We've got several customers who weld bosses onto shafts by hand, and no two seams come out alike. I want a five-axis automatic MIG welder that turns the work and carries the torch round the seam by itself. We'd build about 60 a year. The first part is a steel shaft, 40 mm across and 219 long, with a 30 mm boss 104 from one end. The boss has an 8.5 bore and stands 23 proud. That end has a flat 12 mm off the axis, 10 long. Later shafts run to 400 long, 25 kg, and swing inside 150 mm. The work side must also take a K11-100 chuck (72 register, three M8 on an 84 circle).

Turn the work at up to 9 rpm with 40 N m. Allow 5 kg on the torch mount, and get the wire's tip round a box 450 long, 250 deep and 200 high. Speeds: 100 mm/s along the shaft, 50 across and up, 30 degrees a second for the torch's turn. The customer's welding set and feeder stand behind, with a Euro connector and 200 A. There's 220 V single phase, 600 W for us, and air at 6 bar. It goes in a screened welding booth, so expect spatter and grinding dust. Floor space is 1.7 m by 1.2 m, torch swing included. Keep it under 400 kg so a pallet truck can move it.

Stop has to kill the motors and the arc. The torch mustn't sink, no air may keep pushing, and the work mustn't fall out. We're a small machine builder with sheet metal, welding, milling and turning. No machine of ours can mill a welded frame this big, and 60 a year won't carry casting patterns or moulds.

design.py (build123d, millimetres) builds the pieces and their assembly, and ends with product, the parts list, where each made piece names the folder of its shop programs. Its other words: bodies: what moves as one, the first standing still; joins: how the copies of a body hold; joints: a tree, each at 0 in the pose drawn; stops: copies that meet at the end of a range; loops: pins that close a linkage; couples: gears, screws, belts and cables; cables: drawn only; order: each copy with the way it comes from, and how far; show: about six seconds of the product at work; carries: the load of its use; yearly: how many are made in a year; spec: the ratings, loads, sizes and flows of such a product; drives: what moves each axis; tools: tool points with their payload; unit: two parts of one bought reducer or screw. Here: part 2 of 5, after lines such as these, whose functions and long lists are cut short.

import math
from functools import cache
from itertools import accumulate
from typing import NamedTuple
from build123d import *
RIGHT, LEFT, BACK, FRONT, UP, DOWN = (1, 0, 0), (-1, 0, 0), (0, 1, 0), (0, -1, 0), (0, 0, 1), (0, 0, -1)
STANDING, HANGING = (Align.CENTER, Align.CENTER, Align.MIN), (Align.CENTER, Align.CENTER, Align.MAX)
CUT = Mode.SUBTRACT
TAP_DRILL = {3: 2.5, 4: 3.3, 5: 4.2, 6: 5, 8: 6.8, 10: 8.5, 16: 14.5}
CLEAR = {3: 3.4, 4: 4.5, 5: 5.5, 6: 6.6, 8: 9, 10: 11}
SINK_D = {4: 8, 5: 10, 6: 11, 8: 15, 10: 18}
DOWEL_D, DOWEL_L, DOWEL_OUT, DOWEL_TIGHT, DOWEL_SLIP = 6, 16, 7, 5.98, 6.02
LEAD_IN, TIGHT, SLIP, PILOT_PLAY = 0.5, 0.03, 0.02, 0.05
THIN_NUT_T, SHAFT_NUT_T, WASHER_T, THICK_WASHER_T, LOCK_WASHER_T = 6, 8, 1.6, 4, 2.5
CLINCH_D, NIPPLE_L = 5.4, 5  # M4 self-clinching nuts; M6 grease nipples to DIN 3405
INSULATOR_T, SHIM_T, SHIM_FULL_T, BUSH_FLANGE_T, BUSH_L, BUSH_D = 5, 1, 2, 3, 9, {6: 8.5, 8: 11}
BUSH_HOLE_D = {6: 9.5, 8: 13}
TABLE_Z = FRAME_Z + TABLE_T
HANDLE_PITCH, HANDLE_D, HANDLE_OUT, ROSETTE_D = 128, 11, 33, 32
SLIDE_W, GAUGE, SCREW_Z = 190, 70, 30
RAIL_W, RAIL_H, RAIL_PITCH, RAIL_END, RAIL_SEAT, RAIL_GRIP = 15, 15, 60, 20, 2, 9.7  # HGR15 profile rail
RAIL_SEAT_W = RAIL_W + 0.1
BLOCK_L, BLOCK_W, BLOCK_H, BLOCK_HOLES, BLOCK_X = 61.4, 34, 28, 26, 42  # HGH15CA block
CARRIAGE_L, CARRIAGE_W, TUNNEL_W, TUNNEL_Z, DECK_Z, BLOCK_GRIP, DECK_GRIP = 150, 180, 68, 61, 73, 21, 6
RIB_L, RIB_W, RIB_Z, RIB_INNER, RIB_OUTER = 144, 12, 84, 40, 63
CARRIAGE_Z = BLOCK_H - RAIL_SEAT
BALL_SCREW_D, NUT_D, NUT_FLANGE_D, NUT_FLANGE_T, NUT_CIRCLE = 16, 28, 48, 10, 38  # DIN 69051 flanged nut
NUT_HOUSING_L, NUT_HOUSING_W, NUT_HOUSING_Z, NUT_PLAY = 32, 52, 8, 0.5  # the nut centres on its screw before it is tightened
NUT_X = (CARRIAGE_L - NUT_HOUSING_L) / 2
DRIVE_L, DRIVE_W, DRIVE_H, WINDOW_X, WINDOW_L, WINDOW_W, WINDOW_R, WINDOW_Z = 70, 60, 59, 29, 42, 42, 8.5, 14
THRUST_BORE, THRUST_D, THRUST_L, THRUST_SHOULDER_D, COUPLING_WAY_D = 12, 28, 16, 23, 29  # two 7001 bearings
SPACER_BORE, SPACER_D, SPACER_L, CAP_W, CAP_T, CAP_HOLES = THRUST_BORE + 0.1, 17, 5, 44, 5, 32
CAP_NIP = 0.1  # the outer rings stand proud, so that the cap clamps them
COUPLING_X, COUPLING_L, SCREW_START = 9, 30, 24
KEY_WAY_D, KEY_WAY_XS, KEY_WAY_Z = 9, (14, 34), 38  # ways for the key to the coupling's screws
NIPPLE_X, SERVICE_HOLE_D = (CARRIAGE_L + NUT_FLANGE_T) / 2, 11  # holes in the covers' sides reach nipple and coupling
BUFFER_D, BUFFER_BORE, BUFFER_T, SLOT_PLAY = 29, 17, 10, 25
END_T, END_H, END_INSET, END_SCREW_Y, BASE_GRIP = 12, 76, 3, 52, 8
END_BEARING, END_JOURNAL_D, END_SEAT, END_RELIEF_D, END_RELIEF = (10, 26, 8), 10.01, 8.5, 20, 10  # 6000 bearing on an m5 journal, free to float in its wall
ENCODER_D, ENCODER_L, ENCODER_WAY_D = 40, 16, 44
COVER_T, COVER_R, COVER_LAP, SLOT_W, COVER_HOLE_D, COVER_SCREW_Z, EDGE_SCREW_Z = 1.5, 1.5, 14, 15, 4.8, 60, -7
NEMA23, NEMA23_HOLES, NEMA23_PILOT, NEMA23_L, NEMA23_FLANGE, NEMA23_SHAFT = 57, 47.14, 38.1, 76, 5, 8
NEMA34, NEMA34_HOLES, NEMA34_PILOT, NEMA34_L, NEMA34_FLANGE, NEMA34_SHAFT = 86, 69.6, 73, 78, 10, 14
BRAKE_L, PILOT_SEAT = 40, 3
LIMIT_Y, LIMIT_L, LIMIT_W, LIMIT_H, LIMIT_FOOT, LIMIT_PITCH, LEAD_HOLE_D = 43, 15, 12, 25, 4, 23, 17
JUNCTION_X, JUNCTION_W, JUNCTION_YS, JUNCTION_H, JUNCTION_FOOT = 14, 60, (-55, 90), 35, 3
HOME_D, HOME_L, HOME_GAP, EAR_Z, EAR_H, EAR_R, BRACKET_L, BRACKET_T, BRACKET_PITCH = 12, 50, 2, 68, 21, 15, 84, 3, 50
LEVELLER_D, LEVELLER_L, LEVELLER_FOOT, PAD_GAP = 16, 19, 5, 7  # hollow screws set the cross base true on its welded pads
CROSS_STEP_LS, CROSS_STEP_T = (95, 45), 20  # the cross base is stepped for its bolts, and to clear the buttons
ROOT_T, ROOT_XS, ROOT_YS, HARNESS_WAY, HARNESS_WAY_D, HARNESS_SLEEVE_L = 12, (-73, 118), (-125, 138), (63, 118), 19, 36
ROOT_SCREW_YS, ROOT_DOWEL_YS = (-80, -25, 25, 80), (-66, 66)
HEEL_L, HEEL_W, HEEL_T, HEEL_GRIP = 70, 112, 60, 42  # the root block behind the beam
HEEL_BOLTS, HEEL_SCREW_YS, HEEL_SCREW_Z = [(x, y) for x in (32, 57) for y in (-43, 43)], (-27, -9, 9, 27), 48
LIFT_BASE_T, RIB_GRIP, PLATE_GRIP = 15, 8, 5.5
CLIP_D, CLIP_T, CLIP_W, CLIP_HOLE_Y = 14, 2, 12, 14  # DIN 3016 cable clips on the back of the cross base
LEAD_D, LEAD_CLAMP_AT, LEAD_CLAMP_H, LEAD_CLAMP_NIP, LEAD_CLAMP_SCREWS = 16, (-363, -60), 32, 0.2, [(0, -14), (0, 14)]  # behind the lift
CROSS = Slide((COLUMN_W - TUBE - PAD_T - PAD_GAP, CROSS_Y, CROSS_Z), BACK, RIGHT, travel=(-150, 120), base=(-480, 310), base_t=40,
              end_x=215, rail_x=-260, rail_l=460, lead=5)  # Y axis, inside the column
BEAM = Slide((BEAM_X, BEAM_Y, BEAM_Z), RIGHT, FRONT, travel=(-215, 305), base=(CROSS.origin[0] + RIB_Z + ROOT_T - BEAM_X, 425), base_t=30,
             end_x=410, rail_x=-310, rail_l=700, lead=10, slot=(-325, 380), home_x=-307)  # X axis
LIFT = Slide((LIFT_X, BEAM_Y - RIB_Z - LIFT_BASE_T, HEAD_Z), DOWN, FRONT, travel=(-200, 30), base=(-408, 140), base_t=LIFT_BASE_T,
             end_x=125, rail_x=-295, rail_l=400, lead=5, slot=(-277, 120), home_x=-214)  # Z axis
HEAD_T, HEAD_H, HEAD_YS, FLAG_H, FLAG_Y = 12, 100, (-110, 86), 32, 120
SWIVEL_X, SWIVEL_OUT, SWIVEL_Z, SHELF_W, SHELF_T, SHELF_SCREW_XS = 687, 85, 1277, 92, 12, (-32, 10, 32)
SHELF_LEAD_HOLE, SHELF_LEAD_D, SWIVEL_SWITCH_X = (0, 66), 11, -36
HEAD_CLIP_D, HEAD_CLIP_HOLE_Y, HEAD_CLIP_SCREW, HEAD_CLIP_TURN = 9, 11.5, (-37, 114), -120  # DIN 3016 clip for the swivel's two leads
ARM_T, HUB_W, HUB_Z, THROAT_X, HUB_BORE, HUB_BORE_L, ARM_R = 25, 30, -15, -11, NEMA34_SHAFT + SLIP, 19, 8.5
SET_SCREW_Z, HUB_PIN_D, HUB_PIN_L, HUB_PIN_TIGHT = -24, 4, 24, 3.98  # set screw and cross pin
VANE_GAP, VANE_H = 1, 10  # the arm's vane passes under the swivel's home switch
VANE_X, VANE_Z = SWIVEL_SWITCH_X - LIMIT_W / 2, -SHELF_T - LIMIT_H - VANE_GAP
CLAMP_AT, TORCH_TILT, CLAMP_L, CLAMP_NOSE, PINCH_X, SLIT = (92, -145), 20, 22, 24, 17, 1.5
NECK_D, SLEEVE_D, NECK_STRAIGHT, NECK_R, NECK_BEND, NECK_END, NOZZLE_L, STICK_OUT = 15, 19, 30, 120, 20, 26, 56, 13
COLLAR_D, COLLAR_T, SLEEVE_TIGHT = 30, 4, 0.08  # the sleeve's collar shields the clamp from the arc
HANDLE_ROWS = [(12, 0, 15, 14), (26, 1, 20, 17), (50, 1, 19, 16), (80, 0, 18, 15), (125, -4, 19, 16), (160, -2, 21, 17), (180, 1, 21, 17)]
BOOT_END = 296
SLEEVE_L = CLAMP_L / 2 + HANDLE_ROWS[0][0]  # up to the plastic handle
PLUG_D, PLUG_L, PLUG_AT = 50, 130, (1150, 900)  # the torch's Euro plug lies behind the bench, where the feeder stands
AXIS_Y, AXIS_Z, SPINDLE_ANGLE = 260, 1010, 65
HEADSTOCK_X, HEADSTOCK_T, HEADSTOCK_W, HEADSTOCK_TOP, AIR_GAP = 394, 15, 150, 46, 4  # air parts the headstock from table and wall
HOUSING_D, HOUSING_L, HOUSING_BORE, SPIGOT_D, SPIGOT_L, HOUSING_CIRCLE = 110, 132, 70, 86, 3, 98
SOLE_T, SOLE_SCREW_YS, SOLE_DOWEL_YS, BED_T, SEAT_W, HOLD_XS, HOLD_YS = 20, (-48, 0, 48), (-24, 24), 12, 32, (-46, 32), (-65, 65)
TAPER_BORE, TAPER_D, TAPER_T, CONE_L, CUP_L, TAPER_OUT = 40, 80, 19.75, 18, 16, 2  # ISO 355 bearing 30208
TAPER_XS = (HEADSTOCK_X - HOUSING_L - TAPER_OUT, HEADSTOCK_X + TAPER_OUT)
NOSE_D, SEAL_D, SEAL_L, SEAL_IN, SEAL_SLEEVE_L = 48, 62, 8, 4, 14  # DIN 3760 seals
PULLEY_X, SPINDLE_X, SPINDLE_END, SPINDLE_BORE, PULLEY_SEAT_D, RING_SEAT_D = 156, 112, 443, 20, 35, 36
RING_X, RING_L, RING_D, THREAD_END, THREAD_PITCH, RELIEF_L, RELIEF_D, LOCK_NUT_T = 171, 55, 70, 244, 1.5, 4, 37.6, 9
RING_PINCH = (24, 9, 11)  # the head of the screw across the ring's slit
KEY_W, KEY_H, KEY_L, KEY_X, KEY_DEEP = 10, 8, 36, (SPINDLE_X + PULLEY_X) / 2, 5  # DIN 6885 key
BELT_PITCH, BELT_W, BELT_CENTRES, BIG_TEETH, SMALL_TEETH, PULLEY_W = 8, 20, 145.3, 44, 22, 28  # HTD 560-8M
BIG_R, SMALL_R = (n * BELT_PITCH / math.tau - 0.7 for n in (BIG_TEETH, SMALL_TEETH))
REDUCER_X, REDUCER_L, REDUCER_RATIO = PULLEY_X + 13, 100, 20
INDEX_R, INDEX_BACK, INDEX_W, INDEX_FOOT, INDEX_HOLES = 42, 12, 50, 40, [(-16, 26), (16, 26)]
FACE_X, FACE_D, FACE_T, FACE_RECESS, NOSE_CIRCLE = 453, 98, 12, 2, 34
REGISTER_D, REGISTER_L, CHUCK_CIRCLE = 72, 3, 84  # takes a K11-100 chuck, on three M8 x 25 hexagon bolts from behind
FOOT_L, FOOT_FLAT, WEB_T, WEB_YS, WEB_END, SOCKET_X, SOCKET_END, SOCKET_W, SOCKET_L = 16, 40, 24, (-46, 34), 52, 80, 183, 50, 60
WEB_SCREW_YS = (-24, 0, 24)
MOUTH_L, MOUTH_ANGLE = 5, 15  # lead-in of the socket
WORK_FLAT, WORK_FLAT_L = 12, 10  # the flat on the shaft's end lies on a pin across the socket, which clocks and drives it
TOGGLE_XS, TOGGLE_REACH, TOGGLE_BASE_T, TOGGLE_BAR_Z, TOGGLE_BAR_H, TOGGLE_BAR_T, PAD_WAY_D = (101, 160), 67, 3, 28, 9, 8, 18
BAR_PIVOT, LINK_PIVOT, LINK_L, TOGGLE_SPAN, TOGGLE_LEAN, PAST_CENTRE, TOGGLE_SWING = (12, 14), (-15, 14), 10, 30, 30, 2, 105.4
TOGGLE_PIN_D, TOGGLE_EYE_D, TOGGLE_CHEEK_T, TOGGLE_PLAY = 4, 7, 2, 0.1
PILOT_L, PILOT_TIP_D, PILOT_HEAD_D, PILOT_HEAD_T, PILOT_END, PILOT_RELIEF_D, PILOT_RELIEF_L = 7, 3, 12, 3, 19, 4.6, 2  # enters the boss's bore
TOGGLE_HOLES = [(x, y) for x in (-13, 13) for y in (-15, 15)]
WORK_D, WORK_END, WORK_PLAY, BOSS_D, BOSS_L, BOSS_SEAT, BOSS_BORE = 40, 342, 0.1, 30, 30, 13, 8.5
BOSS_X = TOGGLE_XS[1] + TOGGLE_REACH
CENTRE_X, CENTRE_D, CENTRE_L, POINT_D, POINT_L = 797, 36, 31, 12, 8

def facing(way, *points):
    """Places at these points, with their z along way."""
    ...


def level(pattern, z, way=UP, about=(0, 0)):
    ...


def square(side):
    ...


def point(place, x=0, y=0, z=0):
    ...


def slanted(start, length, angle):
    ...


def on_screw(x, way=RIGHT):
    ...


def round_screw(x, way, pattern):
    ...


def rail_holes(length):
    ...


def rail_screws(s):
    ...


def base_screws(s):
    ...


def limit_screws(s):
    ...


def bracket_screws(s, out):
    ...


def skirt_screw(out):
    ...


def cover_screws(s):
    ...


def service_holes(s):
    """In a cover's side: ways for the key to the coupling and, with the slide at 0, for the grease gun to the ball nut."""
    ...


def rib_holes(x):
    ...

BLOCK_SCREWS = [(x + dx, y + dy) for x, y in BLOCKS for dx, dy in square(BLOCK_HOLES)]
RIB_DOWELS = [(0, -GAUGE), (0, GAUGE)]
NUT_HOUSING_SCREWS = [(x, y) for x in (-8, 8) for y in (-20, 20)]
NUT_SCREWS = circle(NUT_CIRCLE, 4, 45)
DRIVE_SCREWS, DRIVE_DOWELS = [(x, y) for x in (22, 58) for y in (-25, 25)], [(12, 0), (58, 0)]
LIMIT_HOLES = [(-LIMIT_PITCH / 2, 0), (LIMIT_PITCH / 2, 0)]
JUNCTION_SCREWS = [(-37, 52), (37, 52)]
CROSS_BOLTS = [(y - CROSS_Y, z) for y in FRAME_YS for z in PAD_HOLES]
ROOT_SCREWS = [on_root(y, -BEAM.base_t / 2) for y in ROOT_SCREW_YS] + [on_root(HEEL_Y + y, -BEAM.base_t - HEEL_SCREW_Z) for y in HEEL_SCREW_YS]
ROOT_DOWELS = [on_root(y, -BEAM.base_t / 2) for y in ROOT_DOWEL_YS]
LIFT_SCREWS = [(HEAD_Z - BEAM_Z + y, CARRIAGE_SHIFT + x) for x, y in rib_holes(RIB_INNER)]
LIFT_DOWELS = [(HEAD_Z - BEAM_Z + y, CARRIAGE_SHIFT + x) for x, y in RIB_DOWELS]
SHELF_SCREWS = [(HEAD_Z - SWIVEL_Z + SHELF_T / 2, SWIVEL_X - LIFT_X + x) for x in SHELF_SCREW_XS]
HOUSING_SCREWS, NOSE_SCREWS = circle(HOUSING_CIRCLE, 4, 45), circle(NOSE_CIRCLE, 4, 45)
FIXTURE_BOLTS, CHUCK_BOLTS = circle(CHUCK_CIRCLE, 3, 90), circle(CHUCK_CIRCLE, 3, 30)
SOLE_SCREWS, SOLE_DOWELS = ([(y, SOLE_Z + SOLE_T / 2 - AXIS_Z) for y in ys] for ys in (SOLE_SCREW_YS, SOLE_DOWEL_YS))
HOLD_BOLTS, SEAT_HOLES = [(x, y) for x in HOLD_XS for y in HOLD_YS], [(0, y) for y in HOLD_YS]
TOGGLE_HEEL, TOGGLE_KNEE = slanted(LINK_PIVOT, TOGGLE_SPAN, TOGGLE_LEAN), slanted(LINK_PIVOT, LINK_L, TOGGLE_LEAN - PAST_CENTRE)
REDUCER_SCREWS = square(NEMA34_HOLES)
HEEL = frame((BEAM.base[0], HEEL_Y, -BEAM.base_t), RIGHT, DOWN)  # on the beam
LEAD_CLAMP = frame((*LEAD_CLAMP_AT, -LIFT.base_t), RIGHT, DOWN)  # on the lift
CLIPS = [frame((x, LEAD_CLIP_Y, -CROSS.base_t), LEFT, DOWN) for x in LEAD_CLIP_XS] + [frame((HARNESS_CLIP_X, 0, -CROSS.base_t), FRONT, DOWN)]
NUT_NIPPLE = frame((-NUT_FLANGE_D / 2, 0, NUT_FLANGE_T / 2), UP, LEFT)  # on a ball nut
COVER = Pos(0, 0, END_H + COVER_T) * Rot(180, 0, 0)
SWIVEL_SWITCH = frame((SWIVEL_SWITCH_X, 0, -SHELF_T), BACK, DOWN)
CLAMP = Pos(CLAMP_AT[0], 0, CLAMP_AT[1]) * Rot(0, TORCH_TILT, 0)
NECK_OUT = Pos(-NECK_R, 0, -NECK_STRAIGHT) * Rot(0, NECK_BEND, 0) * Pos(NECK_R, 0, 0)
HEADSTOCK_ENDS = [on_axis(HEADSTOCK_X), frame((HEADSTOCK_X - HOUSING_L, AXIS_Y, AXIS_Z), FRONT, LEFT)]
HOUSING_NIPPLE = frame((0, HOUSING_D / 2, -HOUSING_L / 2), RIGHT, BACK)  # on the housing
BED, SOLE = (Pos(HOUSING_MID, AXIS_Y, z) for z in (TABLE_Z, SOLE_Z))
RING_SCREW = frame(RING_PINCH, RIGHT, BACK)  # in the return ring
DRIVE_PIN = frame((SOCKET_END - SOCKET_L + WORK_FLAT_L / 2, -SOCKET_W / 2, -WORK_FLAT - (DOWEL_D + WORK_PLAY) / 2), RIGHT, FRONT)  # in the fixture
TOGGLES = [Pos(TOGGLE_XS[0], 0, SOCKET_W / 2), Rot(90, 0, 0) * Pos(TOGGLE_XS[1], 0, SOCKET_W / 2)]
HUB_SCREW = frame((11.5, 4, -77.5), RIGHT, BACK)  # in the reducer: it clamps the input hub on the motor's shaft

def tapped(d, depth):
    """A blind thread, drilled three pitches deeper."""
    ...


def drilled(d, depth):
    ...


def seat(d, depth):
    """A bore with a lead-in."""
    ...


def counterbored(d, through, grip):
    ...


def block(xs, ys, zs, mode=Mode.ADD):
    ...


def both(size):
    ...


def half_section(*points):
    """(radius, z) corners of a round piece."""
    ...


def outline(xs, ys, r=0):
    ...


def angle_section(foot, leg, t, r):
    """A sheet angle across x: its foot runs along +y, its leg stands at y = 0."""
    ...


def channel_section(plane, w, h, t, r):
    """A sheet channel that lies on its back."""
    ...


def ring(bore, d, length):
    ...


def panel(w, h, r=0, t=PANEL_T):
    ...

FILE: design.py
def make_bow_handle():
    with BuildPart() as p:
        with BuildLine() as bow:
            FilletPolyline((-HANDLE_PITCH / 2, 0, 0), (-HANDLE_PITCH / 2, 0, HANDLE_OUT), (HANDLE_PITCH / 2, 0, HANDLE_OUT), (HANDLE_PITCH / 2, 0, 0), radius=18)
        with BuildSketch(Plane.XY), Locations((-HANDLE_PITCH / 2, 0)):
            Circle(HANDLE_D / 2)
        sweep(path=bow.line)
        with Locations(*[(x, 0) for x in both(HANDLE_PITCH)]):
            Cylinder(ROSETTE_D / 2, 2, align=STANDING)
            with Locations((0, 0, 2)):
                Cone(ROSETTE_D / 2, 8, 5, align=STANDING)
            Cylinder(5 / 2, 12, align=STANDING, mode=CUT)
    return p.part


# ================================================================ Slides
def slide_base(s):
    with BuildPart() as p:
        extrude(outline(s.base, both(SLIDE_W)), -s.base_t)
        for y in (-GAUGE, GAUGE):
            block(s.base, [y + dy for dy in both(RAIL_SEAT_W)], (-RAIL_SEAT, 0), CUT)
        with Locations(*level(rail_screws(s), -RAIL_SEAT)):
            tapped(4, 8)
        with Locations(*limit_screws(s)):
            tapped(3, 8)
        with Locations(*level(DRIVE_DOWELS, 0, about=(s.motor_x, 0))):
            drilled(DOWEL_TIGHT, s.base_t)
        with Locations(*[(s.motor_x + JUNCTION_X, y) for y in (-LIMIT_Y, LIMIT_Y)]):
            drilled(LEAD_HOLE_D, s.base_t)
        with Locations(*level(base_screws(s), -s.base_t, DOWN)):
            counterbored(5, s.base_t, BASE_GRIP)
        with Locations(*level(JUNCTION_SCREWS, -s.base_t, DOWN, (s.motor_x + JUNCTION_X, 0))):
            tapped(4, 9)
    return p.part


def make_cross_base():
    with BuildPart() as p:
        add(slide_base(CROSS))
        for xs in ((CROSS.base[0], CROSS.base[0] + CROSS_STEP_LS[0]), (CROSS.base[1] - CROSS_STEP_LS[1], CROSS.base[1])):
            block(xs, both(SLIDE_W), (-CROSS.base_t, CROSS_STEP_T - CROSS.base_t), CUT)
        with Locations(*CROSS_BOLTS):
            drilled(LEVELLER_D, CROSS.base_t)
        with Locations(*[at * Pos(0, CLIP_HOLE_Y) for at in CLIPS]):
            tapped(4, 10)
    return p.part


def make_beam_base():
    with BuildPart() as p:
        add(slide_base(BEAM))
        with Locations(*facing(LEFT, *[(BEAM.base[0], y, -BEAM.base_t / 2) for y in ROOT_SCREW_YS])):
            tapped(6, 17)
        with Locations(*facing(LEFT, *[(BEAM.base[0], y, -BEAM.base_t / 2) for y in ROOT_DOWEL_YS])):
            drilled(DOWEL_TIGHT, 11)
        with Locations(*[HEEL * Pos(*xy) for xy in HEEL_BOLTS]):
            tapped(10, 20.5)
        with Locations(*bracket_screws(BEAM, 0)):
            tapped(4, 9)
    return p.part


def make_lift_base():
    with BuildPart() as p:
        add(slide_base(LIFT))
        with Locations(*LIFT_SCREWS):
            counterbored(6, LIFT.base_t, RIB_GRIP)
        with Locations(*LIFT_DOWELS):
            drilled(DOWEL_SLIP, LIFT.base_t)
        with Locations(*bracket_screws(LIFT, 0), *skirt_screw(0), *[LEAD_CLAMP * Pos(*xy) for xy in LEAD_CLAMP_SCREWS]):
            tapped(4, 9)
    return p.part


def make_carriage():
    """Bridges screw and motor; its two ribs reach out through the cover's slots."""
    with BuildPart() as p:
        block(both(CARRIAGE_L), both(CARRIAGE_W), (CARRIAGE_Z, DECK_Z))
        block(both(CARRIAGE_L), both(TUNNEL_W), (CARRIAGE_Z, TUNNEL_Z), CUT)
        with BuildSketch(Plane.XY.offset(DECK_Z)), Locations(*RIB_DOWELS):
            SlotOverall(RIB_L, RIB_W)
        extrude(amount=RIB_Z - DECK_Z)
        with Locations(*level(BLOCK_SCREWS, DECK_Z)):
            counterbored(4, DECK_Z - CARRIAGE_Z, BLOCK_GRIP)
        with Locations(*level(NUT_HOUSING_SCREWS, DECK_Z, about=(NUT_X, 0))):
            counterbored(5, DECK_Z - TUNNEL_Z, DECK_GRIP)
        with Locations(*level(rib_holes(RIB_INNER) + rib_holes(RIB_OUTER), RIB_Z)):
            tapped(6, 15)
        with Locations(*level(RIB_DOWELS, RIB_Z)):
            drilled(DOWEL_TIGHT, 11)
    return p.part


def make_nut_housing():
    with BuildPart() as p:
        block(both(NUT_HOUSING_L), both(NUT_HOUSING_W), (NUT_HOUSING_Z, TUNNEL_Z))
        with Locations(on_screw(NUT_HOUSING_L / 2)):
            seat(NUT_D + NUT_PLAY, NUT_HOUSING_L)
        with Locations(*round_screw(NUT_HOUSING_L / 2, RIGHT, NUT_SCREWS), *level(NUT_HOUSING_SCREWS, TUNNEL_Z)):
            tapped(5, 12)
    return p.part


def make_drive_housing():
    """NEMA 23 motor face at one end, the screw's fixed bearings at the other, the coupling in the window between."""
    end = DRIVE_L - CAP_NIP
    with BuildPart() as p:
        block((0, end), both(DRIVE_W), (0, DRIVE_H))
        with BuildSketch(Plane.XY.offset(WINDOW_Z)), Locations((WINDOW_X, 0)):
            RectangleRounded(WINDOW_L, WINDOW_W, WINDOW_R)
        extrude(amount=DRIVE_H, mode=CUT)
        with Locations(on_screw(0, LEFT)):
            seat(NEMA23_PILOT + PILOT_PLAY, PILOT_SEAT)
            drilled(COUPLING_WAY_D, 12)
        with Locations(on_screw(end)):
            seat(THRUST_D, THRUST_L - CAP_NIP)
            drilled(THRUST_SHOULDER_D, THRUST_L + 6)
        with Locations(*round_screw(0, LEFT, square(NEMA23_HOLES)), *round_screw(end, RIGHT, square(CAP_HOLES))):
            tapped(4, 9)
        with Locations(*facing(FRONT, *[(x, -DRIVE_W / 2, KEY_WAY_Z) for x in KEY_WAY_XS])):
            drilled(KEY_WAY_D, DRIVE_W / 2)
        with Locations(*level(DRIVE_SCREWS, 0, DOWN)):
            tapped(5, 10)
        with Locations(*level(DRIVE_DOWELS, 0, DOWN)):
            drilled(DOWEL_SLIP, 9)
    return p.part


def make_bearing_cap():
    with BuildPart() as p:
        add(panel(CAP_W, CAP_W, 4, CAP_T))
        Hole(THRUST_SHOULDER_D / 2)
        with Locations(*square(CAP_HOLES)):
            Hole(CLEAR[4] / 2)
    return p.part


def make_bearing_spacer():
    return ring(SPACER_BORE, SPACER_D, SPACER_L)


def make_buffer():
    return ring(BUFFER_BORE, BUFFER_D, BUFFER_T)


def make_top_wall():
    with BuildPart() as p:
        block(both(END_T), both(SLIDE_W), (0, END_H))
        fillet(p.edges().filter_by(Axis.X).group_by(Axis.Z)[-1], 2 * COVER_R)
        with Locations(*level([(0, -END_SCREW_Y), (0, END_SCREW_Y)], 0, DOWN)):
            tapped(5, 10)
        with Locations(*facing(BACK, (0, SLIDE_W / 2, COVER_SCREW_Z)), *facing(FRONT, (0, -SLIDE_W / 2, COVER_SCREW_Z)), Pos(0, 0, END_H)):
            tapped(4, 9)
    return p.part


def make_bearing_wall():
    with BuildPart() as p:
        add(make_top_wall())
        with Locations(on_screw(-END_T / 2, LEFT)):
            seat(END_BEARING[1], END_SEAT)
            drilled(END_RELIEF_D, END_RELIEF)
    return p.part


def make_root_wall():
    with BuildPart() as p:
        add(make_top_wall())
        with Locations(on_screw(-END_T / 2, LEFT)):
            drilled(ENCODER_WAY_D, END_T)
    return p.part


def slide_cover(s):
    """A channel that lies on its face."""
    w, h = SLIDE_W + 2 * COVER_T, END_H + COVER_T + COVER_LAP
    with BuildPart() as p:
        extrude(channel_section(Plane.YZ.offset(s.base[0]), w, h, COVER_T, COVER_R), s.base[1] - s.base[0])
        with BuildSketch(), Locations(*[(sum(s.slot) / 2, y) for y in (-GAUGE, GAUGE)]):
            SlotOverall(s.slot[1] - s.slot[0], SLOT_W)
        extrude(amount=COVER_T, mode=CUT)
        with Locations(*[COVER.inverse() * at for at in cover_screws(s) + bracket_screws(s, COVER_T)]):
            drilled(COVER_HOLE_D, COVER_T)
        with Locations(*[COVER.inverse() * at for at in service_holes(s)]):
            drilled(SERVICE_HOLE_D, COVER_T)
    return p.part


def make_beam_cover():
    return slide_cover(BEAM)


def make_lift_cover():
    return slide_cover(LIFT)


def make_switch_bracket():
    with BuildPart() as p:
        extrude(angle_section(EAR_Z + COVER_LAP, 2 * EAR_H, BRACKET_T, BRACKET_T), BRACKET_L / 2, both=True)
        with BuildSketch(Plane.XZ) as ear:
            Polygon((-BRACKET_L / 2, 0), (BRACKET_L / 2, 0), (BRACKET_L / 2, 9), (0, 2 * EAR_H - 3), (-BRACKET_L / 2, 9), align=None)
            fillet(ear.vertices().sort_by(Axis.Y)[-1], EAR_R)
        extrude(amount=-EAR_Z - COVER_LAP, mode=Mode.INTERSECT)
        with Locations(*facing(FRONT, (0, 0, EAR_H))):
            drilled(HOME_D + 0.5, BRACKET_T)
        with Locations(*[(x, EAR_Z - EDGE_SCREW_Z) for x in both(BRACKET_PITCH)]):
            Hole(CLEAR[4] / 2)
    return p.part


def make_root_plate():
    """Joins the beam to the cross carriage; its lower corner trips the home switch."""
    with BuildPart() as p:
        extrude(outline(ROOT_XS, ROOT_YS, 4), ROOT_T)
        with Locations(*rib_holes(RIB_OUTER)):
            Hole(CLEAR[6] / 2)
        with Locations(*RIB_DOWELS, *ROOT_DOWELS):
            Hole(DOWEL_SLIP / 2)
        with Locations(HARNESS_WAY):
            Hole(HARNESS_WAY_D / 2)
        with Locations(*level(ROOT_SCREWS, 0, DOWN)):
            counterbored(6, ROOT_T, PLATE_GRIP)
    return p.part


def make_root_block():
    """Bolted behind the beam, it gives the root a second row of screws, 63 from the first."""
    with BuildPart() as p:
        block((0, HEEL_L), both(HEEL_W), (0, HEEL_T))
        with Locations(*level(HEEL_BOLTS, HEEL_T)):
            counterbored(10, HEEL_T, HEEL_GRIP)
        with Locations(*facing(LEFT, *[(0, y, HEEL_SCREW_Z) for y in HEEL_SCREW_YS])):
            tapped(6, 17)
    return p.part


def make_leveller():
    """A hollow screw; z = 0 is its foot. The foot's ball seat is left out"""
    with BuildPart() as p:
        with BuildSketch():
            RegularPolygon(11, 6, major_radius=False)
        extrude(amount=LEVELLER_FOOT)
        Cylinder(LEVELLER_D / 2, LEVELLER_FOOT + LEVELLER_L, align=STANDING)
        with BuildSketch():
            RegularPolygon(5, 6, major_radius=False)
        extrude(amount=LEVELLER_FOOT + LEVELLER_L, mode=CUT)
    return p.part


def make_lead_clamp():
    """One of two halves; z = 0 is where they meet."""
    with BuildPart() as p:
        Box(30, 42, LEAD_CLAMP_H / 2, align=STANDING)
        with Locations(*facing(RIGHT, (0, 0, 0))):
            Cylinder((LEAD_D - LEAD_CLAMP_NIP) / 2, 30, mode=CUT)
        with Locations(*LEAD_CLAMP_SCREWS):
            Hole(CLEAR[4] / 2)
    return p.part


def make_cable_clip(d, hole_y):
    """The cable runs along x."""
    r = d / 2 + CLIP_T
    with BuildPart() as p:
        with BuildSketch(Plane.YZ):
            Rectangle(hole_y + CLIP_W / 2, CLIP_T, align=Align.MIN)
            Rectangle(d / 2, r, align=Align.MIN)
            with Locations((0, r)):
                Circle(r)
                Circle(d / 2, mode=CUT)
        extrude(amount=CLIP_W / 2, both=True)
        with Locations((0, hole_y)):
            Hole(CLEAR[4] / 2)
    return p.part


def make_harness_sleeve():
    # Keeps the beam's harness off the edges of the root plate and of the wall's slot
    with BuildPart() as p:
        with Locations((0, 0, ROOT_T)):
            Cylinder(HARNESS_WAY_D / 2, HARNESS_SLEEVE_L, align=HANGING)
        Cylinder(HARNESS_WAY_D / 2 + 2, 3, align=HANGING)
        Hole(HARNESS_WAY_D / 2 - 2)
    return p.part


def rail_section(play=0):
    side = [(RAIL_W / 2, 0), (RAIL_W / 2, 4), (5.5, 6), (5.5, 9), (RAIL_W / 2, 11), (RAIL_W / 2, RAIL_H - 1), (RAIL_W / 2 - 1, RAIL_H)]
    with BuildSketch(Plane.YZ) as section:
        Polygon(*side, *[(-y, z) for y, z in side[::-1]], align=None)
        if play:
            offset(amount=play, kind=Kind.INTERSECTION)
    return section.sketch


def make_guide_rail(length):
    with BuildPart() as p:
        extrude(rail_section(), length)
        with Locations(*[(x, 0, RAIL_H) for x in rail_holes(length)]):
            CounterBoreHole(CLEAR[4] / 2, 3.75, RAIL_H - RAIL_GRIP)
    return p.part


def make_guide_block():
    with BuildPart() as p:
        block(both(39.4), both(BLOCK_W), (4.3, BLOCK_H))
        block(both(BLOCK_L), both(BLOCK_W - 1), (4.5, BLOCK_H - 1))  # end caps with wipers
        extrude(rail_section(0.03), BLOCK_L, both=True, mode=CUT)
        with Locations(*level(square(BLOCK_HOLES), BLOCK_H)):
            drilled(4, 5)
    return p.part


def make_ball_screw(s):
    # From the motor's face along z. The ball track is left plain
    end = s.end_x - s.motor_x
    with BuildPart() as p:
        revolve(half_section((0, SCREW_START), (5, SCREW_START), (5, 40), (THRUST_BORE / 2, 40), (THRUST_BORE / 2, DRIVE_L), (BALL_SCREW_D / 2, DRIVE_L),
                             (BALL_SCREW_D / 2, end - 1.5), (6.5, end), (END_JOURNAL_D / 2, end), (END_JOURNAL_D / 2, end + END_SEAT),
                             (END_JOURNAL_D / 2 - LEAD_IN, end + END_SEAT + LEAD_IN), (0, end + END_SEAT + LEAD_IN)), Axis.Z)
    return p.part


def make_ball_nut():
    with BuildPart() as p:
        with BuildSketch():
            Circle(NUT_FLANGE_D / 2)
            Rectangle(NUT_FLANGE_D, 40, mode=Mode.INTERSECT)
            with Locations(*NUT_SCREWS):
                Circle(CLEAR[5] / 2, mode=CUT)
        extrude(amount=NUT_FLANGE_T)
        Cylinder(NUT_D / 2, NUT_HOUSING_L, align=HANGING)
        Hole(BALL_SCREW_D / 2 + 0.05)
        with Locations(NUT_NIPPLE):
            drilled(6, NIPPLE_L + 2)
            drilled(2, NUT_FLANGE_D / 2)
    return p.part


def make_shaft_nut():
    """Its nose bears on a bearing's inner ring alone."""
    with BuildPart() as p:
        Cylinder(SPACER_D / 2, 2, align=STANDING)
        with BuildSketch(Plane.XY.offset(2)) as flats:
            Rectangle(19, 19)
            chamfer(flats.vertices(), 2.5)
        extrude(amount=SHAFT_NUT_T - 2)
        Hole(12 / 2)
    return p.part


def make_coupling():
    with BuildPart() as p:
        revolve(half_section((4, 0), (12.5, 0), (12.5, 11), (11, 11), (11, 19), (12.5, 19), (12.5, COUPLING_L), (5, COUPLING_L), (5, 14), (4, 14)), Axis.Z)
    return p.part


def make_inner_ring(bore, d, width):
    return ring(bore, bore + 0.32 * (d - bore), width)


def make_outer_ring(bore, d, width):
    return ring(bore + 0.32 * (d - bore) + 0.1, d, width)


def make_stepper(side, holes, pilot, length, flange, screw, shaft, brake=0, encoder=0):
    """The fixed part: flange on z = 0, body below, with a brake and an encoder behind it."""
    with BuildPart() as p:
        with BuildSketch() as section:
            Rectangle(side, side)
            chamfer(section.vertices(), 2)
        extrude(amount=-length - brake)
        with BuildSketch(Plane.XY.offset(-flange)), Locations(*square(side)):
            RectangleRounded(side - holes + 2.6 * screw, side - holes + 2.6 * screw, screw)
        extrude(amount=-length - brake, mode=CUT)
        for z in [flange + 6, length - 14] + [length] * bool(brake):  # seams of the end bells
            with BuildSketch(Plane.XY.offset(-z)):
                Rectangle(side + 1, side + 1)
                Rectangle(side - 1, side - 1, mode=CUT)
            extrude(amount=-0.8, mode=CUT)
        Cylinder(pilot / 2, 1.6, align=STANDING)
        if encoder:
            with Locations((0, 0, -length - brake)):
                Cylinder(ENCODER_D / 2, encoder, align=HANGING)
        with Locations(*square(holes)):
            drilled(CLEAR[screw], flange)
        with Locations((0, 0, 1.6)):
            drilled(shaft + 0.06, length - 2)
        with Locations((0, 0, -14)):
            drilled(0.55 * side + 0.5, length - 28)
    return p.part


def make_rotor(side, length, shaft, out, flat=0, pin_z=0):
    with BuildPart() as p:
        r = 0.55 * side / 2
        revolve(half_section((0, 5 - length), (shaft / 2, 5 - length), (shaft / 2, 14.1 - length), (r, 14.1 - length), (r, -14.1), (shaft / 2, -14.1),
                             (shaft / 2, out - LEAD_IN), (shaft / 2 - LEAD_IN, out), (0, out)), Axis.Z)
        if flat:
            block((-shaft, flat - shaft / 2), both(shaft), (out - 25, out), CUT)
        if pin_z:
            with Locations(*facing(BACK, (0, shaft / 2, pin_z))):
                drilled(HUB_PIN_D + SLIP, shaft)
    return p.part


def make_limit_switch():
    with BuildPart() as p:
        Box(2 * LIMIT_L, LIMIT_W, LIMIT_FOOT, align=STANDING)
        Box(LIMIT_L, LIMIT_W, LIMIT_H, align=STANDING)
        with Locations(*LIMIT_HOLES):
            Hole(CLEAR[3] / 2)
    return p.part


def make_home_switch():
    with BuildPart() as p:
        with Locations((0, 0, -3)):
            Cylinder(HOME_D / 2, HOME_L - 3, align=HANGING)
    return p.part


def make_switch_face():
    with BuildPart() as p:
        Cylinder(HOME_D / 2 - 0.6, 3, align=HANGING)
    return p.part


def make_junction_box():
    with BuildPart() as p:
        extrude(outline(both(JUNCTION_W), JUNCTION_YS, 4), -JUNCTION_H)
        extrude(outline(both(JUNCTION_W + 26), [JUNCTION_SCREWS[0][1] + y for y in both(14)], 3), -JUNCTION_FOOT)
        with Locations(*JUNCTION_SCREWS):
            drilled(CLEAR[4], 3)
    return p.part


# ================================================================ Torch head
def make_head_plate():
    with BuildPart() as p:
        with BuildSketch() as plan:
            top, flag = -HEAD_H / 2, FLAG_H - HEAD_H / 2  # the flag trips the lift's home switch
            Polygon((top, HEAD_YS[0]), (-top, HEAD_YS[0]), (-top, HEAD_YS[1]), (flag, HEAD_YS[1]), (flag, FLAG_Y), (top, FLAG_Y), align=None)
            fillet(plan.vertices().sort_by_distance((flag, HEAD_YS[1], 0))[0], ARM_R)
        extrude(amount=HEAD_T)
        with Locations(*level(rib_holes(RIB_INNER), HEAD_T)):
            counterbored(6, HEAD_T, PLATE_GRIP)
        with Locations(*RIB_DOWELS):
            Hole(DOWEL_SLIP / 2)
        with Locations(*level(SHELF_SCREWS, 0, DOWN)):
            counterbored(5, HEAD_T, DECK_GRIP)
        with Locations((*HEAD_CLIP_SCREW, HEAD_T)):
            drilled(4, HEAD_T)
    return p.part


def make_shelf():
    """NEMA 34 motor face on top."""
    with BuildPart() as p:
        block(both(SHELF_W), (-SHELF_W / 2, SWIVEL_OUT), (-SHELF_T, 0))
        fillet(p.edges().filter_by(Axis.Z).group_by(Axis.Y)[0], 4)
        seat(NEMA34_PILOT + PILOT_PLAY, PILOT_SEAT)
        Hole(LEAD_HOLE_D / 2)
        with Locations(SHELF_LEAD_HOLE):
            Hole(SHELF_LEAD_D / 2)
        with Locations(*square(NEMA34_HOLES)):
            Hole(5 / 2)
        with Locations(*[SWIVEL_SWITCH * Pos(*xy) for xy in LIMIT_HOLES]):
            drilled(3, SHELF_T)
        with Locations(*facing(BACK, *[(x, SWIVEL_OUT, -SHELF_T / 2) for x in SHELF_SCREW_XS])):
            tapped(5, 12)
    return p.part


def make_torch_arm():
    """Cranked so that the wire's tip lies on the swivel axis."""
    jaw = [point(CLAMP, x, 0, z)[::2] for x, z in ((-48, -CLAMP_L / 2), (CLAMP_NOSE, -CLAMP_L / 2), (CLAMP_NOSE, CLAMP_L / 2), (-30, CLAMP_L / 2))]
    with BuildPart() as p:
        with BuildSketch(Plane.XZ) as side:
            Polygon((HUB_W / 2, HUB_Z), (-HUB_W / 2, HUB_Z), (-HUB_W / 2, VANE_Z), (VANE_X, VANE_Z), (VANE_X, VANE_Z - VANE_H),
                    (THROAT_X, VANE_Z - VANE_H), *jaw, align=None)
            fillet(side.vertices().sort_by_distance((*jaw[3], 0))[0], ARM_R)
            fillet(side.vertices().sort_by_distance((*jaw[0], 0))[0], 20)
            fillet(side.vertices().sort_by(Axis.X)[-2:], 4)
        extrude(amount=ARM_T / 2, both=True)
        with Locations((0, 0, HUB_Z)):
            drilled(HUB_BORE, HUB_BORE_L)
            with Locations((0, 0, -HUB_BORE_L)):
                Cone(0, HUB_BORE / 2, 0.3 * HUB_BORE, align=HANGING, mode=CUT)  # the drill's point
        with Locations(*facing(LEFT, (-HUB_W / 2, 0, SET_SCREW_Z))):
            drilled(6, 10)
        with Locations(*facing(BACK, (0, ARM_T / 2, SET_SCREW_Z))):
            drilled(HUB_PIN_TIGHT, ARM_T)
        with Locations(CLAMP):
            Cylinder(SLEEVE_D / 2, CLAMP_L + 2, mode=CUT)
        with Locations(CLAMP * Pos(CLAMP_NOSE, 0, 0)):
            Box(2 * CLAMP_NOSE, SLIT, CLAMP_L + 2, mode=CUT)
        with Locations(CLAMP * facing(FRONT, (PINCH_X, -ARM_T / 2, 0))[0]):
            drilled(CLEAR[5], ARM_T / 2)
            drilled(5, ARM_T)
    return p.part


def sleeve_outside():
    """(radius, z) from the handle's end; z = 0 bears on the clamp."""
    return [(SLEEVE_D / 2 - LEAD_IN, SLEEVE_L), (SLEEVE_D / 2, SLEEVE_L - LEAD_IN), (SLEEVE_D / 2, 0), (COLLAR_D / 2, 0), (COLLAR_D / 2, -COLLAR_T)]

def sleeve_bore():
    r = (NECK_D - SLEEVE_TIGHT) / 2
    return [(r + LEAD_IN, -COLLAR_T), (r, LEAD_IN - COLLAR_T), (r, SLEEVE_L)]


def make_insulating_sleeve():
    """Unslit, and pressed on the neck: no bare metal faces the clamp."""
    with BuildPart() as p:
        revolve(half_section(*sleeve_outside(), *sleeve_bore()), Axis.Z)
    return p.part


@cache
def torch_handle():
    with BuildPart() as p:
        for z, x, a, b in HANDLE_ROWS:
            with BuildSketch(Plane.XY.offset(z)), Locations((x, 0)):
                Ellipse(a, b)
        loft()
    return p.part


def handle_parting():
    with BuildSketch(Plane.XZ) as side:
        Polygon((40, 30), (14, 38), (3, 77), (-5, 128), (-6, 190), (40, 190), align=None)
    return side.sketch


def make_torch_handle():
    with BuildPart() as p:
        add(torch_handle())
        extrude(handle_parting(), 30, both=True, mode=CUT)
        with Locations(*facing(DOWN, (0, 0, HANDLE_ROWS[0][0]))):
            drilled(12, 16)
    return p.part


def make_torch_grip():
    with BuildPart() as p:
        add(torch_handle())
        extrude(handle_parting(), 30, both=True, mode=Mode.INTERSECT)
        block((15, 30), both(12), (42, 76), CUT)
    return p.part


def make_torch_trigger():
    with BuildPart() as p:
        with BuildSketch(Plane.XZ) as side:
            Polygon((15, 42), (35, 42), (31, 58), (32, 76), (15, 76), align=None)
            fillet(side.vertices().sort_by(Axis.X)[-3:], 4)
        extrude(amount=6, both=True)
    return p.part


def make_torch_boot():
    start = HANDLE_ROWS[-1][0]
    ribs = [(14.5 - 0.7 * k - dr, start + 52 + 9 * k + dz) for k in range(7) for dr, dz in ((0, 0), (0.3, 5), (1.6, 7))]
    with BuildPart() as p:
        revolve(half_section((0, start), (16, start), (19, start + 8), (19, start + 22), (17, start + 40), *ribs, (9.5, BOOT_END), (0, BOOT_END)), Axis.Z)
    return p.part


def make_torch_plug():
    with BuildPart() as p:
        revolve(half_section((0, 0), (10, 0), (15, 40), (21, 50), (21, PLUG_L - 25), (PLUG_D / 2, PLUG_L - 25), (PLUG_D / 2, PLUG_L), (19, PLUG_L), (19, PLUG_L - 12),
                             (6, PLUG_L - 12), (6, PLUG_L + 10), (0, PLUG_L + 10)), Axis.Z)
    return p.part


def make_swan_neck():
    top = HANDLE_ROWS[0][0]
    with BuildPart() as p:
        with BuildLine() as path:
            Line((0, 0, top), (0, 0, -NECK_STRAIGHT))
            TangentArc((0, 0, -NECK_STRAIGHT), NECK_OUT.position, tangent=DOWN)
            Line(NECK_OUT.position, (NECK_OUT * Pos(0, 0, -NECK_END - 20)).position)
        with BuildSketch(Plane.XY.offset(top)):
            Circle(NECK_D / 2)
        sweep(path=path.line)
        with Locations((0, 0, top)):
            Cylinder(6, 12, align=STANDING)
        with Locations(NECK_OUT * Pos(0, 0, -NECK_END)):
            Cylinder(3, NOZZLE_L - 1, align=HANGING)  # contact tip
            Cylinder(0.6, NOZZLE_L + STICK_OUT - 3, align=HANGING)  # wire
    return p.part


def make_gas_nozzle():
    r = (NECK_D - TIGHT) / 2
    with BuildPart() as p:
        revolve(half_section((r, 0), (9, 0), (10, -1), (10, -38), (7.5, -NOZZLE_L), (6, -NOZZLE_L), (r, -38)), Axis.Z)
    return p.part


# ================================================================ Spindle
def make_headstock_plate():
    """One at each end of the housing, with its seal."""
    with BuildPart() as p:
        extrude(outline(both(HEADSTOCK_W), (TABLE_Z + AIR_GAP - AXIS_Z, HEADSTOCK_TOP)), HEADSTOCK_T)
        with Locations(*facing(DOWN, (0, 0, 0))):
            seat(SPIGOT_D, SEAL_IN)
            drilled(NOSE_D + 2, HEADSTOCK_T)
        with Locations(*facing(DOWN, (0, 0, SEAL_IN))):
            seat(SEAL_D, SEAL_L)
        with Locations(*level(HOUSING_SCREWS + SOLE_SCREWS, HEADSTOCK_T)):
            counterbored(6, HEADSTOCK_T, RIB_GRIP)
        with Locations(*SOLE_DOWELS):
            Hole(DOWEL_SLIP / 2)
    return p.part


def make_headstock_sole():
    with BuildPart() as p:
        Box(HOUSING_L, HEADSTOCK_W, SOLE_T, align=STANDING)
        with Locations(*HOLD_BOLTS):
            Hole(BUSH_HOLE_D[8] / 2)
        with Locations(*[SOLE.inverse() * end for end in HEADSTOCK_ENDS]):
            with Locations(*SOLE_SCREWS):
                tapped(6, 14)
            with Locations(*SOLE_DOWELS):
                drilled(DOWEL_TIGHT, 11)
    return p.part


def make_headstock_bed():
    with BuildPart() as p:
        extrude(outline((HOLD_XS[0] - SEAT_W / 2, HOLD_XS[1] + SEAT_W / 2), both(HEADSTOCK_W + 10), 4), BED_T)
        with Locations(*HOLD_BOLTS):
            Hole(8 / 2)
    return p.part


def packing(w, h, t, holes, d):
    with BuildPart() as p:
        add(panel(w, h, 3, t))
        with Locations(*holes):
            Hole(d / 2)
    return p.part


def make_headstock_insulator(t=INSULATOR_T):
    return packing(SEAT_W, HEADSTOCK_W + 10, t, SEAT_HOLES, CLEAR[8])


def make_insulating_bush(d):
    with BuildPart() as p:
        Cylinder(d + 2, BUSH_FLANGE_T, align=STANDING)
        Cylinder(BUSH_D[d] / 2, BUSH_L, align=HANGING)
        Hole(d / 2 + 0.1)
    return p.part


def housing_outside():
    """(radius, z) from the front spigot's end; z = 0 bears on the front plate."""
    r = (SPIGOT_D - PILOT_PLAY) / 2
    return [(r - LEAD_IN, SPIGOT_L), (r, SPIGOT_L - LEAD_IN), (r, 0), (HOUSING_D / 2, 0)]


def housing_seat():
    r, floor = (TAPER_D - TIGHT) / 2, TAPER_OUT - TAPER_T
    return [(r + LEAD_IN, SPIGOT_L), (r, SPIGOT_L - LEAD_IN), (r, floor), (HOUSING_BORE / 2, floor)]


def at_rear(corners):
    return [(r, -HOUSING_L - z) for r, z in corners]


def make_spindle_housing():
    front = housing_seat()[::-1] + housing_outside()
    with BuildPart() as p:
        revolve(half_section(*front, *at_rear(front)[::-1]), Axis.Z)
        with Locations(*HOUSING_SCREWS, *level(HOUSING_SCREWS, -HOUSING_L, DOWN)):
            tapped(6, 14)
        with Locations(HOUSING_NIPPLE):
            drilled(6, NIPPLE_L + 3)
            drilled(TAP_DRILL[6], HOUSING_D / 2)
    return p.part


def make_seal_sleeve():
    """Passes the preload to the rear cone, and gives the rear seal its track."""
    with BuildPart() as p:
        Cylinder(NOSE_D / 2, SEAL_SLEEVE_L, align=STANDING)
        chamfer(p.edges().group_by(Axis.Z)[-1], 1)
        Hole((TAPER_BORE + PILOT_PLAY) / 2)
    return p.part


def spindle_outside():
    """(radius, z) from the rear end: pulley seat, ring seat, M40 x 1.5 and bearing seats, nose."""
    pulley, copper, bearing, nose = (PULLEY_SEAT_D - SLIP) / 2, (RING_SEAT_D - SLIP) / 2, TAPER_BORE / 2, NOSE_D / 2
    thread, cone, shoulder = RING_X + RING_L, TAPER_XS[1] - CONE_L, TAPER_XS[1]
    corners = [(pulley - LEAD_IN, SPINDLE_X), (pulley, SPINDLE_X + LEAD_IN), (pulley, PULLEY_X), (copper, PULLEY_X + 1), (copper, thread),
               (bearing - 1, thread), (bearing, thread + 1), (bearing, cone - 3), (bearing + TIGHT / 2, cone), (bearing + TIGHT / 2, shoulder),
               (nose - 1, shoulder), (nose, shoulder + 1), (nose, SPINDLE_END - LEAD_IN)]
    return [(r, x - SPINDLE_X) for r, x in corners]


def make_spindle():
    length = SPINDLE_END - SPINDLE_X
    with BuildPart() as p:
        revolve(half_section((SPINDLE_BORE / 2, 0), *spindle_outside(), (NOSE_D / 2 - LEAD_IN, length), (SPINDLE_BORE / 2, length)), Axis.Z)
        with BuildSketch(Plane.XY.offset(THREAD_END - SPINDLE_X)):
            Circle(TAPER_BORE)
            Circle(RELIEF_D / 2, mode=CUT)
        extrude(amount=RELIEF_L, mode=CUT)
        with BuildSketch(Plane.YZ.offset(PULLEY_SEAT_D / 2 - KEY_DEEP)), Locations((0, KEY_X - SPINDLE_X)):
            SlotOverall(KEY_L, KEY_W, rotation=90)
        extrude(amount=KEY_H, mode=CUT)
        with Locations(*level(NOSE_SCREWS, length)):
            tapped(6, 14)
    return p.part


def make_return_ring():
    with BuildPart() as p:
        add(ring(RING_SEAT_D, RING_D, RING_L))
        chamfer(p.edges().group_by(Axis.Z)[-1], LEAD_IN)
        block((0, RING_D), both(SLIT), (0, RING_L), CUT)
        with Locations(RING_SCREW):
            Cylinder(SINK_D[6] / 2, RING_D / 2, align=STANDING, mode=CUT)
            drilled(CLEAR[6], RING_PINCH[1])
            tapped(6, 22)
    return p.part


def make_faceplate():
    with BuildPart() as p:
        Cylinder(FACE_D / 2, FACE_T, align=HANGING)
        Cylinder((REGISTER_D - PILOT_PLAY) / 2, REGISTER_L, align=STANDING)
        chamfer(p.edges().group_by(Axis.Z)[-1], LEAD_IN)
        Hole(SPINDLE_BORE / 2)
        with Locations(*facing(DOWN, (0, 0, -FACE_T))):
            seat(NOSE_D + PILOT_PLAY, FACE_RECESS)
        with Locations(*level(NOSE_SCREWS, REGISTER_L)):
            counterbored(6, REGISTER_L + FACE_T - FACE_RECESS, DECK_GRIP)
        with Locations(*FIXTURE_BOLTS):
            Hole(8 / 2)
        with Locations(*CHUCK_BOLTS):
            Hole(CLEAR[8] / 2)
    return p.part


def make_fixture_foot():
    with BuildPart() as p:
        with BuildSketch():
            Circle(FACE_D / 2)
            RegularPolygon(FOOT_FLAT, 3, major_radius=False, rotation=90, mode=Mode.INTERSECT)
        extrude(amount=FOOT_L)
        with Locations(*facing(DOWN, (0, 0, 0))):
            seat(REGISTER_D, REGISTER_L + 0.5)
        with Locations(*level([(y, 0) for y in WEB_SCREW_YS], 0, DOWN)):
            counterbored(6, FOOT_L, DECK_GRIP)
        with Locations(*FIXTURE_BOLTS):
            Hole(CLEAR[8] / 2)
    return p.part


def fixture_plan():
    half = SOCKET_W / 2
    with BuildSketch() as plan:
        Polygon((FOOT_L, WEB_YS[0]), (WEB_END, WEB_YS[0]), (SOCKET_X - 4, -half), (SOCKET_END, -half), (SOCKET_END, half), (SOCKET_X - 4, half),
                (WEB_END, WEB_YS[1]), (FOOT_L, WEB_YS[1]), align=None)
        fillet(plan.vertices().filter_by_position(Axis.X, WEB_END, SOCKET_X), 12)
    return plan.sketch


def make_fixture_body():
    half, r = SOCKET_W / 2, (WORK_D + WORK_PLAY) / 2
    with BuildPart() as p:
        extrude(fixture_plan(), half, both=True)
        for zs in ((WEB_T / 2, half), (-half, -WEB_T / 2)):
            block((0, SOCKET_X), both(FACE_D), zs, CUT)
        with Locations(*facing(RIGHT, (SOCKET_END, 0, 0))):
            drilled(2 * r, SOCKET_L)
            Cone(r, r + MOUTH_L * math.tan(math.radians(MOUTH_ANGLE)), MOUTH_L, align=HANGING, mode=CUT)
        with Locations(DRIVE_PIN):
            drilled(DOWEL_TIGHT, SOCKET_W)
        with Locations(TOGGLES[0] * Pos(TOGGLE_REACH, 0)):
            drilled(PAD_WAY_D, half)
        with Locations(*[at * Pos(*xy) for at in TOGGLES for xy in TOGGLE_HOLES]):
            tapped(4, 6.2)
        with Locations(*facing(LEFT, *[(FOOT_L, y, 0) for y in WEB_SCREW_YS])):
            tapped(6, 12)
    return p.part


def make_work_shaft():
    length, r = WORK_END - SOCKET_END + SOCKET_L, POINT_D / 2 - (CENTRE_X - FACE_X - WORK_END) * math.tan(math.radians(30))
    with BuildPart() as p:
        Cylinder(WORK_D / 2, length, align=HANGING)
        chamfer(p.edges().filter_by(GeomType.CIRCLE), 1)
        Cone(0, r, r / math.tan(math.radians(30)), align=HANGING, mode=CUT)  # 60 degree centre hole
        drilled(3.5, 9)
        with Locations(*facing(LEFT, (-WORK_D / 2, 0, BOSS_X - WORK_END))):
            drilled(BOSS_D + 2 * WORK_PLAY, WORK_D / 2 - BOSS_SEAT)
        block(both(WORK_D), (-WORK_D, -WORK_FLAT), (-length, WORK_FLAT_L - length), CUT)
    return p.part


def make_work_boss():
    return ring(BOSS_BORE, BOSS_D, BOSS_L)


def toggle_width(cheeks):
    """Of the gap round the bar (0), and round the handle's fork (1)."""
    return TOGGLE_BAR_T + 2 * TOGGLE_PLAY + 2 * cheeks * (TOGGLE_CHEEK_T + TOGGLE_PLAY)


def toggle_pins(*pivots):
    return facing(FRONT, *[(x, 0, z) for x, z in pivots])


def make_toggle_base():
    """A ledge inside its cheeks stops the handle: its knee when shut, its heel when open."""
    w = toggle_width(1) + 2 * TOGGLE_CHEEK_T
    with BuildPart() as p:
        add(panel(38, 40, 4, TOGGLE_BASE_T))
        with BuildSketch(Plane.XZ) as cheek:
            Rectangle(38, 20, align=(Align.CENTER, Align.MIN))
            fillet(cheek.vertices().group_by(Axis.Y)[-1], 4)
        extrude(amount=w / 2, both=True)
        block(both(38), both(toggle_width(0)), (TOGGLE_BASE_T, 20), CUT)
        block(both(38), both(toggle_width(1)), (TOGGLE_KNEE[1] - TOGGLE_EYE_D / 2, 20), CUT)
        with Locations(*toggle_pins(BAR_PIVOT, LINK_PIVOT)):
            Cylinder(TOGGLE_PIN_D / 2, w + 2)
        with Locations(*level(TOGGLE_HOLES, TOGGLE_BASE_T)):
            drilled(CLEAR[4], TOGGLE_BASE_T)
    return p.part


def make_toggle_bar():
    with BuildPart() as p:
        with BuildSketch(Plane.XZ):
            with Locations(BAR_PIVOT, TOGGLE_HEEL):
                Circle(TOGGLE_BAR_H / 2)
            low, high = (TOGGLE_BAR_Z + z for z in both(TOGGLE_BAR_H))
            Polygon((8, 14), (15, 11), (30, low), (TOGGLE_REACH, low), (TOGGLE_REACH, high), (10, high), (7, 29), align=None)
        extrude(amount=TOGGLE_BAR_T / 2, both=True)
        with Locations(*toggle_pins(BAR_PIVOT, TOGGLE_HEEL)):
            Cylinder((TOGGLE_PIN_D + TOGGLE_PLAY) / 2, TOGGLE_BAR_T, mode=CUT)
        with Locations((TOGGLE_REACH, 0, TOGGLE_BAR_Z)):
            Cylinder(6.5, TOGGLE_BAR_H)
            Hole(6 / 2)
    return p.part


def make_toggle_link():
    with BuildPart() as p:
        with BuildSketch(Plane.XZ), Locations(slanted(LINK_PIVOT, LINK_L / 2, TOGGLE_LEAN - PAST_CENTRE)):
            SlotCenterToCenter(LINK_L, TOGGLE_EYE_D, rotation=TOGGLE_LEAN - PAST_CENTRE)
        extrude(amount=TOGGLE_BAR_T / 2, both=True)
        with Locations(*toggle_pins(LINK_PIVOT, TOGGLE_KNEE)):
            Cylinder((TOGGLE_PIN_D + TOGGLE_PLAY) / 2, TOGGLE_BAR_T, mode=CUT)
    return p.part


def make_toggle_handle():
    w = toggle_width(0) + 2 * TOGGLE_CHEEK_T
    with BuildPart() as p:
        with BuildSketch(Plane.XZ):
            SlotCenterPoint((Vector(TOGGLE_KNEE) + Vector(TOGGLE_HEEL)) / 2, TOGGLE_HEEL, TOGGLE_EYE_D)
            Polygon(TOGGLE_KNEE, TOGGLE_HEEL, (-4, 40), (-21, 40), (-21, 36), align=None)
        extrude(amount=w / 2, both=True)
        block((-14, 20), both(toggle_width(0)), (0, 40), CUT)
        block((-58, -21), both(8), (36, 40))
        with Locations(*toggle_pins(TOGGLE_KNEE, TOGGLE_HEEL)):
            Cylinder(TOGGLE_PIN_D / 2, w)
    return p.part


def make_toggle_spindle():
    with BuildPart() as p:
        revolve(half_section((0, 0), (5, 0), (5, 3), (3, 5), (3, 42), (0, 42)), Axis.Z)
    return p.part


def pilot_point():
    """(radius, z) from the tip; z = 0 presses on the boss."""
    return [(PILOT_TIP_D / 2, -PILOT_L), ((BOSS_BORE - WORK_PLAY) / 2, 0), (PILOT_HEAD_D / 2, 0)]


def pilot_shank():
    return [(2.2, PILOT_END), (6 / 2, PILOT_END - 0.8), (6 / 2, PILOT_HEAD_T), (PILOT_HEAD_D / 2, PILOT_HEAD_T)]


def make_boss_pilot():
    """The boss clamp's spindle: its taper draws the boss, and with it the seam, to its place."""
    with BuildPart() as p:
        revolve(half_section((0, -PILOT_L), *pilot_point(), *pilot_shank()[::-1], (0, PILOT_END)), Axis.Z)
        with BuildSketch(Plane.XY.offset(PILOT_HEAD_T)):
            Circle(PILOT_HEAD_D / 2)
            Circle(PILOT_RELIEF_D / 2, mode=CUT)
        extrude(amount=PILOT_RELIEF_L, mode=CUT)
    return p.part


def make_toggle_grip():
    with BuildPart() as p:
        block((-66, -21), both(15), (32, 44))
        fillet(p.edges(), 4)
        block((-58, -21), both(8), (36, 40), CUT)
    return p.part


def make_taper_cone():
    """Inner ring with its rollers; z = 0 is its back face."""
    with BuildPart() as p:
        revolve(half_section((TAPER_BORE / 2, 0), (29, 0), (29, 2), (36.9, 3.75), (32.8, CONE_L), (TAPER_BORE / 2, CONE_L)), Axis.Z)
    return p.part


def make_taper_cup():
    with BuildPart() as p:
        revolve(half_section((36.93, TAPER_T - CUP_L), (TAPER_D / 2, TAPER_T - CUP_L), (TAPER_D / 2, TAPER_T), (32.33, TAPER_T)), Axis.Z)
    return p.part


def make_lip_seal():
    with BuildPart() as p:
        revolve(half_section((NOSE_D / 2, 2), (NOSE_D / 2 + 2, 1), (NOSE_D / 2 + 2, 6), (SEAL_D / 2 - 2, 6), (SEAL_D / 2 - 2, 0), (SEAL_D / 2, 0),
                             (SEAL_D / 2, SEAL_L), (NOSE_D / 2 + 1, SEAL_L), (NOSE_D / 2, 3)), Axis.Z)
    return p.part


def make_slotted_nut(bore, d, t):
    with BuildPart() as p:
        add(ring(bore, d, t))
        with PolarLocations(d / 2, 4):
            Box(d / 12, d / 10, t, align=STANDING, mode=CUT)
    return p.part


def make_key():
    with BuildPart() as p:
        with BuildSketch(Plane.YZ):
            SlotOverall(KEY_L, KEY_W, rotation=90)
        extrude(amount=KEY_H)
    return p.part


def toothed(r, teeth):
    with BuildSketch() as section:
        Circle(r)
        with PolarLocations(r - 0.9, teeth):
            Circle(2.5, mode=CUT)
    return section.sketch


def make_spindle_pulley():
    with BuildPart() as p:
        extrude(toothed(BIG_R, BIG_TEETH), -PULLEY_W)
        Cylinder(30, PULLEY_W + 14, align=HANGING)
        Hole(PULLEY_SEAT_D / 2)
        block((0, PULLEY_SEAT_D / 2 + 3.3), both(KEY_W + 0.04), (-50, 0), CUT)
        with Locations(*facing(RIGHT, (30, 0, -PULLEY_W - 6))):
            drilled(6, 12)
        with Locations(*facing(DOWN, (-INDEX_R, 0, -PULLEY_W))):
            drilled(6, 14)
    return p.part


def make_motor_pulley():
    with BuildPart() as p:
        extrude(toothed(SMALL_R, SMALL_TEETH), PULLEY_W)
        with Locations((0, 0, 1), (0, 0, PULLEY_W - 1)):
            Cylinder(SMALL_R + 4, 2)
        Hole(10)
        block((0, 12.8), both(6.04), (0, PULLEY_W), CUT)
    return p.part


def make_belt():
    # The belt's back, which lies on the pulleys' tips; its teeth are left out
    lean = math.asin((BIG_R - SMALL_R) / BELT_CENTRES)
    with BuildPart() as p:
        with BuildSketch():
            for t, mode in ((2.6, Mode.ADD), (0, CUT)):
                (ax, ay), (bx, by) = [(x + (r + t) * math.sin(lean), (r + t) * math.cos(lean)) for x, r in ((0, BIG_R), (BELT_CENTRES, SMALL_R))]
                with BuildLine():
                    ThreePointArc((ax, ay), (-BIG_R - t, 0), (ax, -ay))
                    Line((ax, -ay), (bx, -by))
                    ThreePointArc((bx, -by), (BELT_CENTRES + SMALL_R + t, 0), (bx, by))
                    Line((bx, by), (ax, ay))
                make_face(mode=mode)
        extrude(amount=BELT_W / 2, both=True)
    return p.part


def make_reducer_case():
    with BuildPart() as p:
        Cylinder(40, REDUCER_L, align=HANGING)
        with BuildSketch(Plane.XY.offset(-REDUCER_L), Plane.XY.offset(-30)):
            RectangleRounded(NEMA34, NEMA34, 5)
        extrude(amount=30)
        Cylinder(NEMA34_PILOT / 2, 3, align=STANDING)
        revolve(half_section((0, 3), (12.53, 3), (12.53, -25), (28, -25), (28, -45), (15.03, -45), (15.03, -70), (19, -70), (19, -85), (15.03, -85),
                             (15.03, 3 - REDUCER_L), (NEMA34_PILOT / 2 + 0.03, 3 - REDUCER_L), (NEMA34_PILOT / 2 + 0.03, -REDUCER_L), (0, -REDUCER_L)), Axis.Z, mode=CUT)
        with Locations(*REDUCER_SCREWS):
            drilled(6, 14)
        with Locations(HUB_SCREW * Pos(0, 0, NEMA34 / 2)):
            drilled(SINK_D[5], NEMA34 / 2)  # way for the key
        with Locations(*level(square(NEMA34_HOLES), -REDUCER_L, DOWN)):
            drilled(5, 14)
    return p.part


def make_reducer_output():
    shoulder = REDUCER_X - PULLEY_X
    with BuildPart() as p:
        revolve(half_section((0, -44.9), (27.5, -44.9), (27.5, -25.1), (12.5, -25.1), (12.5, shoulder), (10, shoulder), (10, 40), (4, 40), (4, 21), (0, 21)), Axis.Z)
        block((9, 12.5), both(6), (shoulder + 2, 38))  # DIN 6885 key
    return p.part
